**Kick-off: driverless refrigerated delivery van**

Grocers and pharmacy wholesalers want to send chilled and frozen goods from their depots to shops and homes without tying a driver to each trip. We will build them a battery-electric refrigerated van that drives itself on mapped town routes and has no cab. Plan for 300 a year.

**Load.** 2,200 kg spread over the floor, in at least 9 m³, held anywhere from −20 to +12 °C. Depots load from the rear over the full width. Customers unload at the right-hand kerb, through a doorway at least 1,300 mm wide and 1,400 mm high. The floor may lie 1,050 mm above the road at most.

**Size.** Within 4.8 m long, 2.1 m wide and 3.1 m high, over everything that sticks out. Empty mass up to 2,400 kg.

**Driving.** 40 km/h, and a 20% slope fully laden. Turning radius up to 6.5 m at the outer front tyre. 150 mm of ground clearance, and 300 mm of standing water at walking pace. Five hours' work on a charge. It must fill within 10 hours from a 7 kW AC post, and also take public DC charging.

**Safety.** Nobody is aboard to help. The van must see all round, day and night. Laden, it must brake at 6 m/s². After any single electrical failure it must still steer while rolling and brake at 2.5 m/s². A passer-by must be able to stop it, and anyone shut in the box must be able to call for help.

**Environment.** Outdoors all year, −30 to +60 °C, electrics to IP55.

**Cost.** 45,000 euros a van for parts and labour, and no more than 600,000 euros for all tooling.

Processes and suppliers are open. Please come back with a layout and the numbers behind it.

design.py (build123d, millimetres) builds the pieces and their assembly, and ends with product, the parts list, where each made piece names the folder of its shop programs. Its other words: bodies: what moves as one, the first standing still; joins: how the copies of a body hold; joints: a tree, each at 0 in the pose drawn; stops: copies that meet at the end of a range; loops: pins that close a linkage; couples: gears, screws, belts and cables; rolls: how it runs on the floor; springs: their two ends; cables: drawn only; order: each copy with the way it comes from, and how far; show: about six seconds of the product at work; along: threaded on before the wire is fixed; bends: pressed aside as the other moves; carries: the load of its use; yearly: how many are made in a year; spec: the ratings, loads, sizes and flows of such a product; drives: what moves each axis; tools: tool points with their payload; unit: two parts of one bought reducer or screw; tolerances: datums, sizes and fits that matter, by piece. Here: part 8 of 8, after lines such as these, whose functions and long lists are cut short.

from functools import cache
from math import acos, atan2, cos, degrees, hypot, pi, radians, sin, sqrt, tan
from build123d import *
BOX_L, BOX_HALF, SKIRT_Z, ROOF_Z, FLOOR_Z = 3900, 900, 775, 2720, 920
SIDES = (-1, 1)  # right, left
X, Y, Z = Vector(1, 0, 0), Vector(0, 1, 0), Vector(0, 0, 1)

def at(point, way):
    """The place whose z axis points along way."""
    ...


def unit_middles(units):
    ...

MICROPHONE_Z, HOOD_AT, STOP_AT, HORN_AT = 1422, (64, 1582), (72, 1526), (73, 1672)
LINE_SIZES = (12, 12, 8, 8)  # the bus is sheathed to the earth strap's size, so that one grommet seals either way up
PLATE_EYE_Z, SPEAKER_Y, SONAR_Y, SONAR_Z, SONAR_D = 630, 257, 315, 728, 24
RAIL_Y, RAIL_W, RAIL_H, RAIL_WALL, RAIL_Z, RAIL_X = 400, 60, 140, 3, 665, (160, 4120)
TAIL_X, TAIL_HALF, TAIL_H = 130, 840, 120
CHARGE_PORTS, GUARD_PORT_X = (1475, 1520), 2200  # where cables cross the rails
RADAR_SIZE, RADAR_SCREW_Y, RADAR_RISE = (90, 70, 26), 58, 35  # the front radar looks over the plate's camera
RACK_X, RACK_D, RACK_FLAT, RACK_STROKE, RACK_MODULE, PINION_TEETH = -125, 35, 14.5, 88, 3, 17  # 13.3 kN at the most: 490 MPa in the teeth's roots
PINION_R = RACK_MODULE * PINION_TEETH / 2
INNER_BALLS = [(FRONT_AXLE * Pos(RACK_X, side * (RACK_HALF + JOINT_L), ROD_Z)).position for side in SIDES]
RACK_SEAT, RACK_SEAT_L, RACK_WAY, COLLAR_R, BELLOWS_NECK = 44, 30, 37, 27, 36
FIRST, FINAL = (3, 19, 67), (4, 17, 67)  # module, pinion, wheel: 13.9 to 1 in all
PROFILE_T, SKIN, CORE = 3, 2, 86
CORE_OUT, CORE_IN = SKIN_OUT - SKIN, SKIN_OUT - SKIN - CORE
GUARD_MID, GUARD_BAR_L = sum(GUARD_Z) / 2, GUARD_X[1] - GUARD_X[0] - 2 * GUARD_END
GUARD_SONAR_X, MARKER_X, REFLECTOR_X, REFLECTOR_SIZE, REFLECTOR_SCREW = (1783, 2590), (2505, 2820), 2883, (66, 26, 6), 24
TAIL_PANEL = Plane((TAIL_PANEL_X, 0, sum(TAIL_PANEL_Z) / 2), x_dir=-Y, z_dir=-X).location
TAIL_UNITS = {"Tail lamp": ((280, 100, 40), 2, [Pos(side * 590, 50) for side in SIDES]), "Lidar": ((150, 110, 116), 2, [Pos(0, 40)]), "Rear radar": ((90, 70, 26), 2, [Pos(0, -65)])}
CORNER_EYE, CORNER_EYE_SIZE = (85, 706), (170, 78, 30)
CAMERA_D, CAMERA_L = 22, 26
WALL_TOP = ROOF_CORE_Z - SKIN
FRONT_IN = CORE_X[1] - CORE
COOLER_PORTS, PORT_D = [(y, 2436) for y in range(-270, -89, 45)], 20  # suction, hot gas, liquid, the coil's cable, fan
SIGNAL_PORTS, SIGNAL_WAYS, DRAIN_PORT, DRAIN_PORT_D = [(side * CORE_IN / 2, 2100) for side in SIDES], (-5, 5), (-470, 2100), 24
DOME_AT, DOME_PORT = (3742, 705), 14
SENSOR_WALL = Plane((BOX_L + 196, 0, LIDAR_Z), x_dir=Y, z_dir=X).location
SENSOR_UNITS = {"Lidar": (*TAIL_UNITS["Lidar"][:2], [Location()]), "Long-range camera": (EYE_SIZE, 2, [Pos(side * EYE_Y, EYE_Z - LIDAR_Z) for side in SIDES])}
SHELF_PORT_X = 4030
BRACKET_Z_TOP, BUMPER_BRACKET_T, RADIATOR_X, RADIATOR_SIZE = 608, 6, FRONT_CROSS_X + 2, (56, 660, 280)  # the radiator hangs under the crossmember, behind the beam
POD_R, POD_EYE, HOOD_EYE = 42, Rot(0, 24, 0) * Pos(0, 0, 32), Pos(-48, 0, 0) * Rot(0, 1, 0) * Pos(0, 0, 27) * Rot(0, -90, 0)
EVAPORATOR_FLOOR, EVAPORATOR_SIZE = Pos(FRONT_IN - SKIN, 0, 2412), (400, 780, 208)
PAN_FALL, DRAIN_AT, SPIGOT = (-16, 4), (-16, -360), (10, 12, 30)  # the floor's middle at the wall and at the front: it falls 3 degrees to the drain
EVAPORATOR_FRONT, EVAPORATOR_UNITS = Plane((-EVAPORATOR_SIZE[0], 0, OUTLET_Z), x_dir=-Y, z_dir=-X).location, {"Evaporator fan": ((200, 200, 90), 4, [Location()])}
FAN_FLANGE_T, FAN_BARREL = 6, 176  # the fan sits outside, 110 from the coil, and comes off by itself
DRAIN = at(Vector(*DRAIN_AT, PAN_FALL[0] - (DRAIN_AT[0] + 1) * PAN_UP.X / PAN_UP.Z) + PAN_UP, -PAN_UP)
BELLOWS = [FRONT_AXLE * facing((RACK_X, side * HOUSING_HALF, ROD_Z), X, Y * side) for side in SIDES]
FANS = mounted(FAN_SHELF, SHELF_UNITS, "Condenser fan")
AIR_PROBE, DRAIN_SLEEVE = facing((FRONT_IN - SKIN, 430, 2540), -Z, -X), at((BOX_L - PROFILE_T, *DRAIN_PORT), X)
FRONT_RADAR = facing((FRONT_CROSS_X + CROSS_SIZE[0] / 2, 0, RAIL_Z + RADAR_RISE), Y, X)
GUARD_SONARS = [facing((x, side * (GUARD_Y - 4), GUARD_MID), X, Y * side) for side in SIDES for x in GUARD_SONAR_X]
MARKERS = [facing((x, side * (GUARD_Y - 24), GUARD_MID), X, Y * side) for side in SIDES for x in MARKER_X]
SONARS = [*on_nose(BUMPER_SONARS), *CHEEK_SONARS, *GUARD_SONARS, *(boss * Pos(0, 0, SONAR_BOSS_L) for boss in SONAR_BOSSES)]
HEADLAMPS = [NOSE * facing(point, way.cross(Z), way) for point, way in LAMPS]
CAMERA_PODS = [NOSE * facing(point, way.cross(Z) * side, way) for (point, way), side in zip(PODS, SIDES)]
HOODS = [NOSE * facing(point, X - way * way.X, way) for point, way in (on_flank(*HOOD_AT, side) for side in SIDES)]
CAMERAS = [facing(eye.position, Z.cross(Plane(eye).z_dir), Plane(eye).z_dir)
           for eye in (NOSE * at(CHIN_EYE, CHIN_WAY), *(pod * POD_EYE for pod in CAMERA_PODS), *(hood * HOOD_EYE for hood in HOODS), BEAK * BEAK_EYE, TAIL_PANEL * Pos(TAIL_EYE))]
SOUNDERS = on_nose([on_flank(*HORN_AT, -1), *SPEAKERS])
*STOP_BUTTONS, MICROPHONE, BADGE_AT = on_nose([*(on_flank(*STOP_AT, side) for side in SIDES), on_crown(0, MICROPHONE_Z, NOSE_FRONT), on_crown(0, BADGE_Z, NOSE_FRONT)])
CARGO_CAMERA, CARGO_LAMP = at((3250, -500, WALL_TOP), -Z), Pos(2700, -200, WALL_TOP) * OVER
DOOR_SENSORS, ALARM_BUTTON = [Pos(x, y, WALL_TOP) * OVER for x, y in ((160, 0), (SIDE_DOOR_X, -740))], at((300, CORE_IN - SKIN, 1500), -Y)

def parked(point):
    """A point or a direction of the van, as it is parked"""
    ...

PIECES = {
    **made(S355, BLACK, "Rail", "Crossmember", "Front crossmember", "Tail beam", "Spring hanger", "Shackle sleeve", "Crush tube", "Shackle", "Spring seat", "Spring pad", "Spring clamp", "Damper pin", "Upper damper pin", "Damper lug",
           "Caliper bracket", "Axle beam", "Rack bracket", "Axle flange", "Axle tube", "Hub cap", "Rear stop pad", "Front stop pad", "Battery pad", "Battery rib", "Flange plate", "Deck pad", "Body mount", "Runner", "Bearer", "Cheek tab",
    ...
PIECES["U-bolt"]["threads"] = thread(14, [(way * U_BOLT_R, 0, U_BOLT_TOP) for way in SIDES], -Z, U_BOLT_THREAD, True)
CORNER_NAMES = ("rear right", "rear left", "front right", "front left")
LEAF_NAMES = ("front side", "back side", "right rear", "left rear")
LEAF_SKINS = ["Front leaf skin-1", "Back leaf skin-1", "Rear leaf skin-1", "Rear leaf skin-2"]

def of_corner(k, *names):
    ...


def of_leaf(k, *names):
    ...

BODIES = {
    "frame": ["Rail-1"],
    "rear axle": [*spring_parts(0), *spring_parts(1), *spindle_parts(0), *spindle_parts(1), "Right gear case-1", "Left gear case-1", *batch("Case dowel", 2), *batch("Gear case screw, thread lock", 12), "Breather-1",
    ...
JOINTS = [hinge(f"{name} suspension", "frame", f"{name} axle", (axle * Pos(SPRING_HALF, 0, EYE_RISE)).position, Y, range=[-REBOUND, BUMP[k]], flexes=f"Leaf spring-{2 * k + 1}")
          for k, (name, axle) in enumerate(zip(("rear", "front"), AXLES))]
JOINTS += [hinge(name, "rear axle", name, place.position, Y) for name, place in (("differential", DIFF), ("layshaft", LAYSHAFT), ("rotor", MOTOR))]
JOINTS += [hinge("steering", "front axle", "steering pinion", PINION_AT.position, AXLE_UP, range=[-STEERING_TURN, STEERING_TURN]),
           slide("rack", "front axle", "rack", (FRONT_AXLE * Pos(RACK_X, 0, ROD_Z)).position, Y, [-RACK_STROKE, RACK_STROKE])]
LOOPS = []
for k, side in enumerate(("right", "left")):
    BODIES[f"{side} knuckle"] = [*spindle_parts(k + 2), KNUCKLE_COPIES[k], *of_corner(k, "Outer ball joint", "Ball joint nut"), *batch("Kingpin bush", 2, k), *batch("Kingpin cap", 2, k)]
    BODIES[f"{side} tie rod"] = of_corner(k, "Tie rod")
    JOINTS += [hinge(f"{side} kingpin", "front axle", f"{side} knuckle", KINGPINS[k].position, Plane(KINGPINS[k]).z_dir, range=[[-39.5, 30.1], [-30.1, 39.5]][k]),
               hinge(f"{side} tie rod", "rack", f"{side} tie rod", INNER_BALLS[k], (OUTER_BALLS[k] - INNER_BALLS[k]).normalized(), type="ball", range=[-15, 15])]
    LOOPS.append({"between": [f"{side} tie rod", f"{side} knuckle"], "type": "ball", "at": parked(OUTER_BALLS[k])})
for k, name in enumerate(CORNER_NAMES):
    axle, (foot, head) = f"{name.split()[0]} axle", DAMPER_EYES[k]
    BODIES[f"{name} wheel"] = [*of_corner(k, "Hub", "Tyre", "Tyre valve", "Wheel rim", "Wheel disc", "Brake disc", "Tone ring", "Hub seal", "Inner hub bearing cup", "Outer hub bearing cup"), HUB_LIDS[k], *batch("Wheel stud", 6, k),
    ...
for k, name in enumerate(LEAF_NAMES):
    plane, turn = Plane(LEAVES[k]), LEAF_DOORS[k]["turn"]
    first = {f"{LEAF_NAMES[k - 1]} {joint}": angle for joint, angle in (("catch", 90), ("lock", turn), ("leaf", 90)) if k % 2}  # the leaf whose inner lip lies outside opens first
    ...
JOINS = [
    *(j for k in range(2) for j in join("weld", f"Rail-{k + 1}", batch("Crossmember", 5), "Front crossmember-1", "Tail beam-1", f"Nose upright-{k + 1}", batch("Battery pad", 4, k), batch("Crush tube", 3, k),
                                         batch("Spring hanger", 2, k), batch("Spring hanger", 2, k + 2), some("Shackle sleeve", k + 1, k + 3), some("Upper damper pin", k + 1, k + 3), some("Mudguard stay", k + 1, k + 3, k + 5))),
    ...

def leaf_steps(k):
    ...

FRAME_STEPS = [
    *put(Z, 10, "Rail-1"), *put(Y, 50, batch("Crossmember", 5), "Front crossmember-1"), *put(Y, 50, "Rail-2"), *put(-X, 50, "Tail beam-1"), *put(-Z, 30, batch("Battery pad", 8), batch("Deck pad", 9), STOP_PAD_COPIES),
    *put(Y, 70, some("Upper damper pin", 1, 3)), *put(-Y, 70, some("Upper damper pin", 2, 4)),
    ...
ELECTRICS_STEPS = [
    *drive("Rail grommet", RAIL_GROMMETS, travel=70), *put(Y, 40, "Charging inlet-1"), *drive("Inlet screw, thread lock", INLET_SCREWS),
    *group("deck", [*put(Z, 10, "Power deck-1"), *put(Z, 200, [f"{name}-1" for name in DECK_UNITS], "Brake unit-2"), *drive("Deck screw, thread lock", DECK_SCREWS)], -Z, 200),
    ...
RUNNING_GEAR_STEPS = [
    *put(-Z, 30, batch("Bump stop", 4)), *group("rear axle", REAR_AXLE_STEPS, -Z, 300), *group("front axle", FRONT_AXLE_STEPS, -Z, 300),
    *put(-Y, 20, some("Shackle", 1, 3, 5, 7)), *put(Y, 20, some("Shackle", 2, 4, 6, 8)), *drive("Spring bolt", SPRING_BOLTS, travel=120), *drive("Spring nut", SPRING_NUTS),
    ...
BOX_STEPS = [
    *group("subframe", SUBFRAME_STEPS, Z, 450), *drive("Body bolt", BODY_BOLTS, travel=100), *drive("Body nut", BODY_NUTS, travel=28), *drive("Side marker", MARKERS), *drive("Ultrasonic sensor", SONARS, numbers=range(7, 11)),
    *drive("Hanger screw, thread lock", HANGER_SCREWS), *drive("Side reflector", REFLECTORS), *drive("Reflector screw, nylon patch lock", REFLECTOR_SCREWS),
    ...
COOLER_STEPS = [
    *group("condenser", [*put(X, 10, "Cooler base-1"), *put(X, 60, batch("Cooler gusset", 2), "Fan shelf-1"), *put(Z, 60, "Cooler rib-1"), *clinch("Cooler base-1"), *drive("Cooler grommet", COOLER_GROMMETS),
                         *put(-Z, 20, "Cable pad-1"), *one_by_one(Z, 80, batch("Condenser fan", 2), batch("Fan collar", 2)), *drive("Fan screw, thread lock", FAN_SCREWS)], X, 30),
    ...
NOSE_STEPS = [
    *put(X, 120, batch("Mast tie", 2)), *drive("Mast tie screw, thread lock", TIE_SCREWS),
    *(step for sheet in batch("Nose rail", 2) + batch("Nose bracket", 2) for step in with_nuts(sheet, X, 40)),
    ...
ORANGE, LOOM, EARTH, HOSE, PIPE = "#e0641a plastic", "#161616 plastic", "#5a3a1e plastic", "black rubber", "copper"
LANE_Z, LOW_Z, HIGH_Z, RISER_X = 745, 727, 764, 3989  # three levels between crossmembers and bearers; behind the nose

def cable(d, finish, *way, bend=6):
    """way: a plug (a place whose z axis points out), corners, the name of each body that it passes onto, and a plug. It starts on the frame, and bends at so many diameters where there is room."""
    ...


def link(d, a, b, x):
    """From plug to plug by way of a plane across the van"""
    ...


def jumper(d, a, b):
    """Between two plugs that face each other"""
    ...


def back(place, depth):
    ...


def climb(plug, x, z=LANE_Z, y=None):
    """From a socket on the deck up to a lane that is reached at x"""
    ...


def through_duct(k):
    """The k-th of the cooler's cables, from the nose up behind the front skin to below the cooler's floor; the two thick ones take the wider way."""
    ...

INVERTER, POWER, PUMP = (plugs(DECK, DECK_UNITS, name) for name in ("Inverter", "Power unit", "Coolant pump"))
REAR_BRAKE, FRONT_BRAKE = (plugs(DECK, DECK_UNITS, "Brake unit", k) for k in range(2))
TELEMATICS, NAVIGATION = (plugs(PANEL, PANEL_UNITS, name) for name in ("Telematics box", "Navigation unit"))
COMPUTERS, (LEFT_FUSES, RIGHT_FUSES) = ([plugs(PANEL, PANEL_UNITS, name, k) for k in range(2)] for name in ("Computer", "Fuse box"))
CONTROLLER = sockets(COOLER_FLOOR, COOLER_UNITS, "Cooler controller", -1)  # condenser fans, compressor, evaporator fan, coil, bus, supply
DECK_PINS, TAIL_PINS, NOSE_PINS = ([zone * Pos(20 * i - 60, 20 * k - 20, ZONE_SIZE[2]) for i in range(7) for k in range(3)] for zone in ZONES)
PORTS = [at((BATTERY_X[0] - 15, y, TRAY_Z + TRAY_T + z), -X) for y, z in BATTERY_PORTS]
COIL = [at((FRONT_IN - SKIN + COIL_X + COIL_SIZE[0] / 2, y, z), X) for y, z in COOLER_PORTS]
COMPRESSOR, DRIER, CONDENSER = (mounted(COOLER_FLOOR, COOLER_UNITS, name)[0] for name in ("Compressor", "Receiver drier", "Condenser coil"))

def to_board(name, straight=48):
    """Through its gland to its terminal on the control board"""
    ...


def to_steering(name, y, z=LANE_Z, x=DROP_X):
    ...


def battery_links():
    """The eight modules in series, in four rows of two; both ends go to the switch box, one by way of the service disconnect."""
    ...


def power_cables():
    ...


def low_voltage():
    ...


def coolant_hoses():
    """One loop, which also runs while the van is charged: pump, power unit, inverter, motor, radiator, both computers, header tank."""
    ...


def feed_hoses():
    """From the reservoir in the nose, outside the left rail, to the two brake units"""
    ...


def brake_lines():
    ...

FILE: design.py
def chassis_signals():
    yield cable(6, LOOM, DECK_PINS[1], (2000, -246, 677), INVERTER[1][0])
    yield cable(6, LOOM, DECK_PINS[8], (2100, -240, 720), (2093, 290, 720), POWER[1][6])
    yield cable(12, LOOM, DECK_PINS[4], (2080, -260, 750), (2020, -352, 750), (230, -352, 750), (230, -330, 440), TAIL_PINS[14])
    yield cable(12, LOOM, DECK_PINS[13], (2140, -260, 750), (2200, -352, 750), (3996, -352, 750), (3996, -366, 1380), COMPUTERS[0][-1][5])
    # bus A, from the right computer by way of the deck's zone controller
    yield cable(5, LOOM, DECK_PINS[16], (2160, -260, LANE_Z), (3500, -260, LANE_Z), (3700, -200, LANE_Z), *to_steering("bus A", -200))
    _, y, z = REAR_BRAKE[1][2].position
    yield cable(5, LOOM, DECK_PINS[17], (2160, y, LANE_Z), (2790, y, LANE_Z), (2790, y, z), REAR_BRAKE[1][2])
    # bus B, straight from the left computer
    for k, (y, end) in enumerate(((215, to_steering("bus B", 215)), (FRONT_BRAKE[1][3].position.Y, climb(FRONT_BRAKE[1][3], 2890)[::-1]))):
        plug = COMPUTERS[1][-1][k + 1]
        u, x = plug.position.Y, 4034 - 7 * k
        yield cable(5, LOOM, plug, (x, u, 1395), (x, u, 1100), (x, y, 920), (x, y, LANE_Z), *end)
    # the stop circuit's two outputs
    yield cable(5, LOOM, *climb(REAR_BRAKE[1][4], 2890, y=-130), (RISER_X, -130, LANE_Z), (RISER_X, -130, 900), (RISER_X + 40, -130, 960), (RISER_X + 40, -130, 1110), (3990, -20, 1110), *to_board("brakes"))
    yield link(5, REAR_BRAKE[1][5], FRONT_BRAKE[1][0], 2765)
    yield cable(5, LOOM, PORTS[0], (1355, 100, PORTS[0].position.Z), (1355, 100, HIGH_Z), (1800, 100, HIGH_Z), (1900, 140, HIGH_Z), (3200, 140, HIGH_Z), (3400, 95, HIGH_Z), (RISER_X, 95, HIGH_Z),
                (RISER_X, 95, 1104), *to_board("contactors", 66))
    tail = [*(back(TAIL_PANEL * Pos(p), 0) for p in unit_middles(TAIL_UNITS)), back(CAMERAS[6], CAMERA_L), *(back(sonar, 19) for sonar in SONARS[10:])]
    for k, plug in enumerate(tail):
        yield link(4, TAIL_PINS[(0, 18, 3, 5, 6, 2, 20)[k]], plug, 150 + 6 * k)
    for k, side in enumerate(SIDES):
        pin, x = TAIL_PINS[(15, 9)[k]], 200 + 6 * k
        yield cable(4, LOOM, pin, (x, pin.position.Y, pin.position.Z), (x, side * 780, 580), (60, side * 780, 580), (60, side * 780, CORNER_EYE[1]), at((60, side * (TAIL_HALF + 4), CORNER_EYE[1]), -Y * side))
        chain = [back(place, depth) for place, depth in ((GUARD_SONARS[2 * k], 19), (MARKERS[2 * k], 0), (GUARD_SONARS[2 * k + 1], 19), (MARKERS[2 * k + 1], 0))]
        way_over = [(2180, -320, RAIL_Z + 3)] if side < 0 else [(2180, -240, 690), (2222, -180, 690), (2222, 300, 690)]
        yield cable(4, LOOM, DECK_PINS[18 + 2 * k], *way_over, (GUARD_PORT_X, side * 350, RAIL_Z), (GUARD_PORT_X, side * 460, RAIL_Z), (GUARD_PORT_X, side * 460, HIGH_Z), (2690, side * 460, HIGH_Z),
                    (2690, side * 800, HIGH_Z), (2690, side * 800, 500), (GUARD_SONAR_X[1], side * 800, GUARD_MID + 4), Pos(0, 0, 4) * chain[2])
        for a, b in zip(chain, chain[1:]):
            a, b = Pos(2.5, 0, -2) * a, Pos(-2.5, 0, -2) * b
            yield cable(4, LOOM, a, *[(plug.position.X, side * 812, plug.position.Z) for plug in (a, b)], b)


def nose_signals():
    right, left = COMPUTERS
    yield jumper(8, RIGHT_FUSES[1][1], right[-1][4])
    yield jumper(8, LEFT_FUSES[1][1], left[-1][0])
    for k, (d, a, b) in enumerate(((4, right[-1][0], TELEMATICS[-1][1]), (4, right[-1][3], NAVIGATION[1][1]), (4, right[-1][1], left[-1][5]), (10, RIGHT_FUSES[-1][0], NOSE_PINS[2]), (6, right[-1][2], NOSE_PINS[8]))):
        yield link(d, a, b, 4062 + 12 * k)
    yield cable(4, LOOM, left[-1][3], *to_board("bus"))
    yield cable(5, LOOM, RIGHT_FUSES[-1][1], (4055, -257, 1118), (4055, 94, 1122), *to_board("supply"))
    yield cable(5, LOOM, back(STOP_BUTTONS[0], 45), (3975, -700, STOP_AT[1]), (4040, -460, 1140), (4040, 60, 1122), *to_board("stop"))
    near, far = (Pos(0, 0, 7) * back(button, 45) for button in STOP_BUTTONS)
    yield cable(5, LOOM, near, *[(3908, y, near.position.Z) for y in (-740, 740)], far)  # from button to button, between the front wall and the uprights
    for place, plug in zip(unit_middles(SENSOR_UNITS), (right[1][0], right[1][4], left[1][1])):
        eye = back(SENSOR_WALL * Pos(place), 0)
        yield cable(5, LOOM, eye, (SHELF_PORT_X, eye.position.Y, eye.position.Z), (SHELF_PORT_X, eye.position.Y, 1900), plug)
    yield cable(3, LOOM, back(CAMERAS[0], CAMERA_L), (4120, 0, 1960), (4060, 0, 1900), left[1][5])
    for k, computer in enumerate(COMPUTERS):
        yield cable(3, LOOM, back(CAMERAS[1 + k], CAMERA_L), (CAMERA_PODS[k] * POD_EYE * Pos(0, 0, -80)).position, (4060, SIDES[k] * 340, 1800), computer[1][(3, 2)[k]])
        yield cable(3, LOOM, back(CAMERAS[3 + k], CAMERA_L).position, (HOODS[k] * Pos(0, 0, 27)).position, (HOODS[k] * Pos(0, 0, -200)).position, *[(3975, 440, 1590), (3975, 365, 1640)] * k, (3996 - 21 * k, (-440, 350)[k], 1800),
                    computer[1][(5, 0)[k]])
    yield cable(3, LOOM, back(MICROPHONE, 16), (4130, 0, MICROPHONE_Z), (4040, 140, 1400), left[-1][4])
    yield cable(3, LOOM, back(SOUNDERS[0], 24), (3973, -700, HORN_AT[1]), (4070, -460, 1400), (4075, -20, 1200), (4075, -20, 1060), NOSE_PINS[11])
    low = [*(back(lamp, 22) for lamp in HEADLAMPS), *(back(sonar, 19) for sonar in SONARS[:6]), *(back(sounder, 24) for sounder in SOUNDERS[1:])]
    for k, plug in enumerate(low):
        pin, end = NOSE_PINS[(0, 18, 3, 15, 1, 19, 4, 16, 7, 13)[k]], (plug * Pos(0, 0, 36)).position
        under_shelf = [(4050 + 8 * k, y, 840) for y in (330, 680)] * (plug.position.Y > 680)
        behind_fascia = [(4060, end.Y * 0.94, 630)] * (end.Z < 600)
        yield cable(4, LOOM, pin, (4040 + 5 * k, pin.position.Y, pin.position.Z), *(under_shelf or [(min(4040 + 10 * k, end.X + 40), end.Y * 0.9, 820)]), *behind_fascia, end, plug)
    yield cable(3, LOOM, NOSE_PINS[9], (4060, -20, 1020), *[(4133, 92, z) for z in (800, PLATE_EYE_Z)], (4170, 0, PLATE_EYE_Z), back(CAMERAS[5], CAMERA_L))  # beside and under the radar
    yield cable(4, LOOM, NOSE_PINS[6], (4050, -40, 1020), (4133, -20, 800), FRONT_RADAR * at((-20, RADAR_SIZE[1] / 2, 13), Y))
    yield cable(8, LOOM, NOSE_PINS[12], (4046, 0, 1020), (4046, -10, 700), (3970, -10, 620), (3970, 0, 462), at((RADIATOR_X - RADIATOR_SIZE[0] / 2 - 50, 0, 462), -X))


def box_lines():
    inside = FRONT_IN - 26
    for side, way, start, end in ((-1, 0, [at((DOME_AT[0], -DOME_AT[1], ROOF_Z - PROFILE_T), -Z), (DOME_AT[0], -DOME_AT[1], 2600)], [(4060, -400, 1870), (4060, -22, 1800), (3979, -22, 1780), TELEMATICS[1][1]]),
                                  (1, 1, [at((DOME_AT[0], DOME_AT[1], ROOF_Z - PROFILE_T), -Z), (DOME_AT[0], DOME_AT[1], 2600)], [(4120, 403, 1340), NAVIGATION[1][0]]),
                                  (-1, 1, [CARGO_CAMERA * at((0, 0, 7), Z) * Pos(0, 0, 35), (3700, -500, 2570)], [(4030, -398, 1830), (4030, -183, 1800), COMPUTERS[0][1][2]]),
                                  (1, 0, [CARGO_LAMP * at((150, 0, 10), X), (2950, -200, 2617), (3350, 430, 2617), (3740, 430, 2617)], [(4100, 400, 1060), (4100, 60, 1060), NOSE_PINS[20]])):
        y, z = side * CORE_IN / 2 + SIGNAL_WAYS[way], SIGNAL_PORTS[0][1]
        yield cable(4, LOOM, *start, (inside, y, 2500), (inside, y, z), (end[0][0], y, z), *end)
    duct, end = through_duct(1), CONTROLLER[5].position.X
    x, y, _ = duct[0]
    yield cable(LINE_SIZES[1], LOOM, LEFT_FUSES[1][3], (4140, 232, 1410), (4140, 100, 1480), (4140, -470, 1480), (x, y, 1640), *duct, (x, y, 2480), (end - 6, 240, 2480), CONTROLLER[5], bend=4.5)
    duct = through_duct(3)
    x, y, _ = duct[0]
    yield cable(LINE_SIZES[3], LOOM, COMPUTERS[0][1][1], (4000, -150, 1860), (4000, -500, 1900), *duct, (x, y, 2356), (3965, -520, 2350), (3965, 200, 2350), CONTROLLER[4], bend=4.5)
    yield cable(5, LOOM, CONTROLLER[1], COMPRESSOR * at((-15, 120, 45), Y))
    yield cable(6, LOOM, CONTROLLER[0], FANS[1] * at((17, 110, 35), Y))
    yield cable(6, LOOM, *[(fan * Pos(0, -side * 110, 35)).position for fan, side in zip(FANS, SIDES)])
    (rear, flank), top, wall = DOOR_SENSORS, WALL_TOP - 10, ALARM_BUTTON.position.Y - 10
    yield cable(4, LOOM, CARGO_LAMP * at((100, 35, 10), Y), (2800, flank.position.Y, top), flank * at((-25, 0, 10), -X))
    yield cable(4, LOOM, CARGO_LAMP * at((-150, 0, 10), -X), (460, -200, top), (260, 0, top), rear * at((25, 0, 10), X))
    yield cable(4, LOOM, rear * at((0, -20, 10), -Y), (rear.position.X, wall, top), (rear.position.X, wall, 1900), (ALARM_BUTTON.position.X, wall, 1700), at(ALARM_BUTTON.position + (0, -10, 34), Z))
    (y, z), fan = COOLER_PORTS[4], EVAPORATOR_FLOOR * EVAPORATOR_FRONT * at((FAN_BARREL / 2, 0, 45), X)
    yield cable(8, LOOM, CONTROLLER[2], (CONTROLLER[2].position.X, 40, 2400), (CONTROLLER[2].position.X, y, z), (3750, y, z), (3750, y, 2540), (3710, -420, 2540), (fan.position.X, -420, fan.position.Z), fan)
    y, z = COOLER_PORTS[3]
    yield cable(8, LOOM, CONTROLLER[3], (CONTROLLER[3].position.X, -40, 2371), (CONTROLLER[3].position.X, y, z), COIL[3])
    probe, wall, spigot = AIR_PROBE * at((0, 0, 16), Z), COIL[0].position.X, EVAPORATOR_FLOOR * DRAIN
    yield cable(4, LOOM, probe, (3730, 430, 2540), (3730, 300, 2540), at((wall, 300, 2540), X))
    yield cable(4, LOOM, at((wall, DRAIN_AT[1], 2420), X), (spigot.position.X, DRAIN_AT[1], 2420), spigot.position)  # the drain's heating wire
    yield cable(12, PIPE, COIL[0], (3962, -270, 2436), (3962, -345, 2532), (4050, -360, 2532), COMPRESSOR * Pos(0, 40, 150))
    yield cable(8, PIPE, COIL[1], (4050, -225, 2436), COMPRESSOR * at((0, 120, 106), Y))
    yield cable(8, PIPE, COMPRESSOR * Pos(0, 95, 150), (4050, -305, 2612), CONDENSER * at((-22, -305, 282), -X))
    yield cable(8, PIPE, CONDENSER * at((-22, 440, 282), -X), (4050, 440, 2612), (4050, 540, 2612), DRIER * Pos(0, 0, 200))
    yield cable(8, PIPE, COIL[2], (3975, -180, 2436), (3975, -100, 2490), (3975, 540, 2490), DRIER * at((-30, 0, 160), -X))
    y, z = DRAIN_PORT
    yield cable(16, HOSE, spigot * Pos(0, 0, SPIGOT[2]), (3735, y, 2220), (3735, y, z), (3990, y, z), (3990, y, 1950), (3925, y, 1780), (3925, y, 740), bend=4)


product = {
    "name": "Autonomous refrigerated delivery van",
    "yearly": 300,
    "pieces": PIECES,
    "bodies": BODIES,
    "joins": JOINS,
    "joints": JOINTS,
    "loops": LOOPS,
    "couples": [
        # Straight ahead both wheels turn with the differential; in a bend its pinions let one lag as much as the other leads
        *({"follows": f"{name} wheel", "drive": "differential", "ratio": 1, "between": [f"Differential side gear-{k + 1}", "Differential case-1"], "unit": True} for k, name in enumerate(CORNER_NAMES[:2])),
        {"follows": "layshaft", "drive": "differential", "ratio": -FINAL[2] / FINAL[1], "between": ["Layshaft-1", "Ring gear-1"]},
        {"follows": "rotor", "drive": "layshaft", "ratio": -FIRST[2] / FIRST[1], "between": ["Rotor shaft-1", "Layshaft gear-1"]},
        {"follows": "rack", "drive": "steering", "ratio": radians(PINION_R), "between": ["Rack-1", "Steering pinion-1"]},
    ],
    "stops": [{"joint": "rack", "at": -side * RACK_STROKE, "between": of_corner(k, "Inner ball joint", "Rack bush")} for k, side in enumerate(SIDES)],
    "bends": [*([f"Bump stop-{k + 1}", f"Spring clamp-{k + 1}"] for k in range(4)), *(of_leaf(k, "seal") + of_leaf(k + 1, "gasket") for k in (0, 2))],  # the first leaf's inner lip brushes past the second's gasket
    "springs": [{"copy": f"Rack bellows-{k + 1}", "from": ["front axle", parked((BELLOWS[k] * Pos(0, 0, 2)).position)], "to": [f"{name} tie rod", parked(INNER_BALLS[k] + Y * SIDES[k] * (BELLOWS_NECK + 8))]}
                for k, name in enumerate(("right", "left"))],
    # One motor drives both rear wheels through the differential: 100 N m rated and 260 peak, times 13.9, less 5%; laden, a slope of 20% takes 3,200 N m.
    # The brake is not in the motor but at the wheels: four calipers give 7.5 m/s2 laden, the front pair alone 4.5 and the rear 2.9. The rear two have parking motors that stay shut without current
    # Steering at a stand, laden, takes 170 N m straight ahead and 270 at full lock; rolling, one winding is enough.
    "drives": [
        {"joint": "differential", "by": ["Traction motor stator-1", "Traction motor rotor-1"], "rated": 1320, "peak": 3430, "speed": 1745, "brake": True},
        {"joint": "steering", "by": ["Steering gearmotor-1", "Steering gearmotor output-1"], "rated": 150, "peak": 340, "speed": 135},
    ],
    "rolls": {"along": parked(X), "wheels": [[f"{name} wheel", f"Tyre-{k + 1}"] for k, name in enumerate(CORNER_NAMES)], "driven_by": "rear right wheel"},
    "tools": [{"on": "Tread plate-1", "at": parked((BOX_L / 2, 0, FLOOR_Z)), "payload_kg": 2200}],
    "carries": [{"on": ["Tread plate-1"], "newtons": 21600}],
    # 358 V, 250 A: modules, service disconnect (main fuse) and switch box (contactors, which shut after the precharge; two heater mats, 2.5 A) to the power unit, 35 mm2; from there to the inverter (190 A peak), and on to the motor
    #   (three phases, 350 A peak, 35 mm2; resolver and thermistor in a cable of their own), to the compressor (7 A, in black conduit) and to the inlets (AC 32 A, DC 125 A,
    #   behind two contactors that shut only with a locked plug).
    #   Straps bond the motor, the compressor (and with it the cooler's base, pipes and evaporator), the steering gear and the minus pole to the frame.
    # 12 V, in two channels, each of which steers and brakes alone. Each cable carries its own return: 6 across is 2 x 1.5 mm2, 8 is 2 x 2.5, 10 and 12 are 2 x 6, 14 is 2 x 10, 16 is 2 x 16.
    #   A, from the auxiliary battery's fuses (charged by the converter through 100 A at each end): steering winding A (50 A peak, fuse 60), the rear brake unit (60 A peak, fuse 70; parking motors, two wheel encoders)
    #     and the right fuse box (44 of 100 A): right computer and its sensors 16, control board 1, nose zone controller 21, deck zone controller 6, which feeds the tail's through the trunk.
    #   B, from the converter (180 A): the front brake unit (60 A peak, fuse 70; two wheel encoders) and the left fuse box (44 A standing, 94 at the steering's peak): steering winding B 50, left computer 10,
    #     coolant pump 7, cooler controller 27.
    # Bus A: the right computer's trunk to the deck's zone controller, and from there CAN to the inverter, the power unit, steering controller A and the rear brake unit; it also serves the side sensors
    #   and markers, and goes on to the tail's (lamps, lidar, radar, cameras, sensors). Bus B: CAN from the left computer to steering controller B and the front brake unit. Angle, pressure and
    #   parking demands go out on them; steering angle and wheel speeds come back. The computers also take the front lidar, cameras, microphone, telematics and navigation with their antennas.
    #   The nose's zone controller: headlamps, sensors, speakers, radar, radiator fan, and in the box lamp, door sensors and alarm button.
    # The cooler's controller has its set point by CAN from the right computer. It runs three fans (8 A each) and the compressor's driver (speed out, pressure switches in); one cable to the coil's
    #   terminal box serves the defrost solenoid, the drain's heating wire, the coil's thermistor and the return-air probe.
    # Each stop button has two opening contacts; they lie in series with the other button's, and both loops go to the control board. One output holds the contactors shut; the other is looped through both brake units, which brake by themselves when it drops or
    #   their bus falls silent. The steering stays powered.
    "cables": [*battery_links(), *power_cables(), *low_voltage(), *coolant_hoses(), *feed_hoses(), *brake_lines(), *chassis_signals(), *nose_signals(), *box_lines()],
    "order": [*FRAME_STEPS, *ELECTRICS_STEPS, *RUNNING_GEAR_STEPS, *BOX_STEPS, *COOLER_STEPS, *(step for k in (1, 0, 3, 2) for step in leaf_steps(k)), *NOSE_STEPS],
    "show": [
        *({"move": {"differential": 100 * (k + 1), "steering": 120 * way}, "seconds": 1} for k, way in enumerate((1, 0, -1, 0))),
        {"move": {f"{name} catch": 90 for name in LEAF_NAMES}, "seconds": 0.5},
        {"move": {f"{name} lock": 100 for name in LEAF_NAMES}, "seconds": 0.6},
        *({"move": {f"{name} leaf": 100 for name in LEAF_NAMES[k::2]}, "seconds": 0.7} for k in range(2)),
        {"move": {f"{name} lock": 0 for name in LEAF_NAMES}, "seconds": 0.4},
        {"move": {f"{name} leaf": turn for name, turn in zip(LEAF_NAMES, (120, 178, 200, 200))}, "seconds": 1},
    ],
    "tolerances": {"together": [["Right gear case", "Left gear case"]]},
    "spec": {"size": [4318, 1905, 2808], "grams": 1900000, "volts": 358, "watts": 9000, "ip": 55, "run_hours": 5, "celsius": [-30, 60], "use": "vehicle, outdoor",
             "loads": [{"in": skin, "bar": 0.0025} for skin in LEAF_SKINS]},  # a cold box is tried for leaks at 250 Pa
}
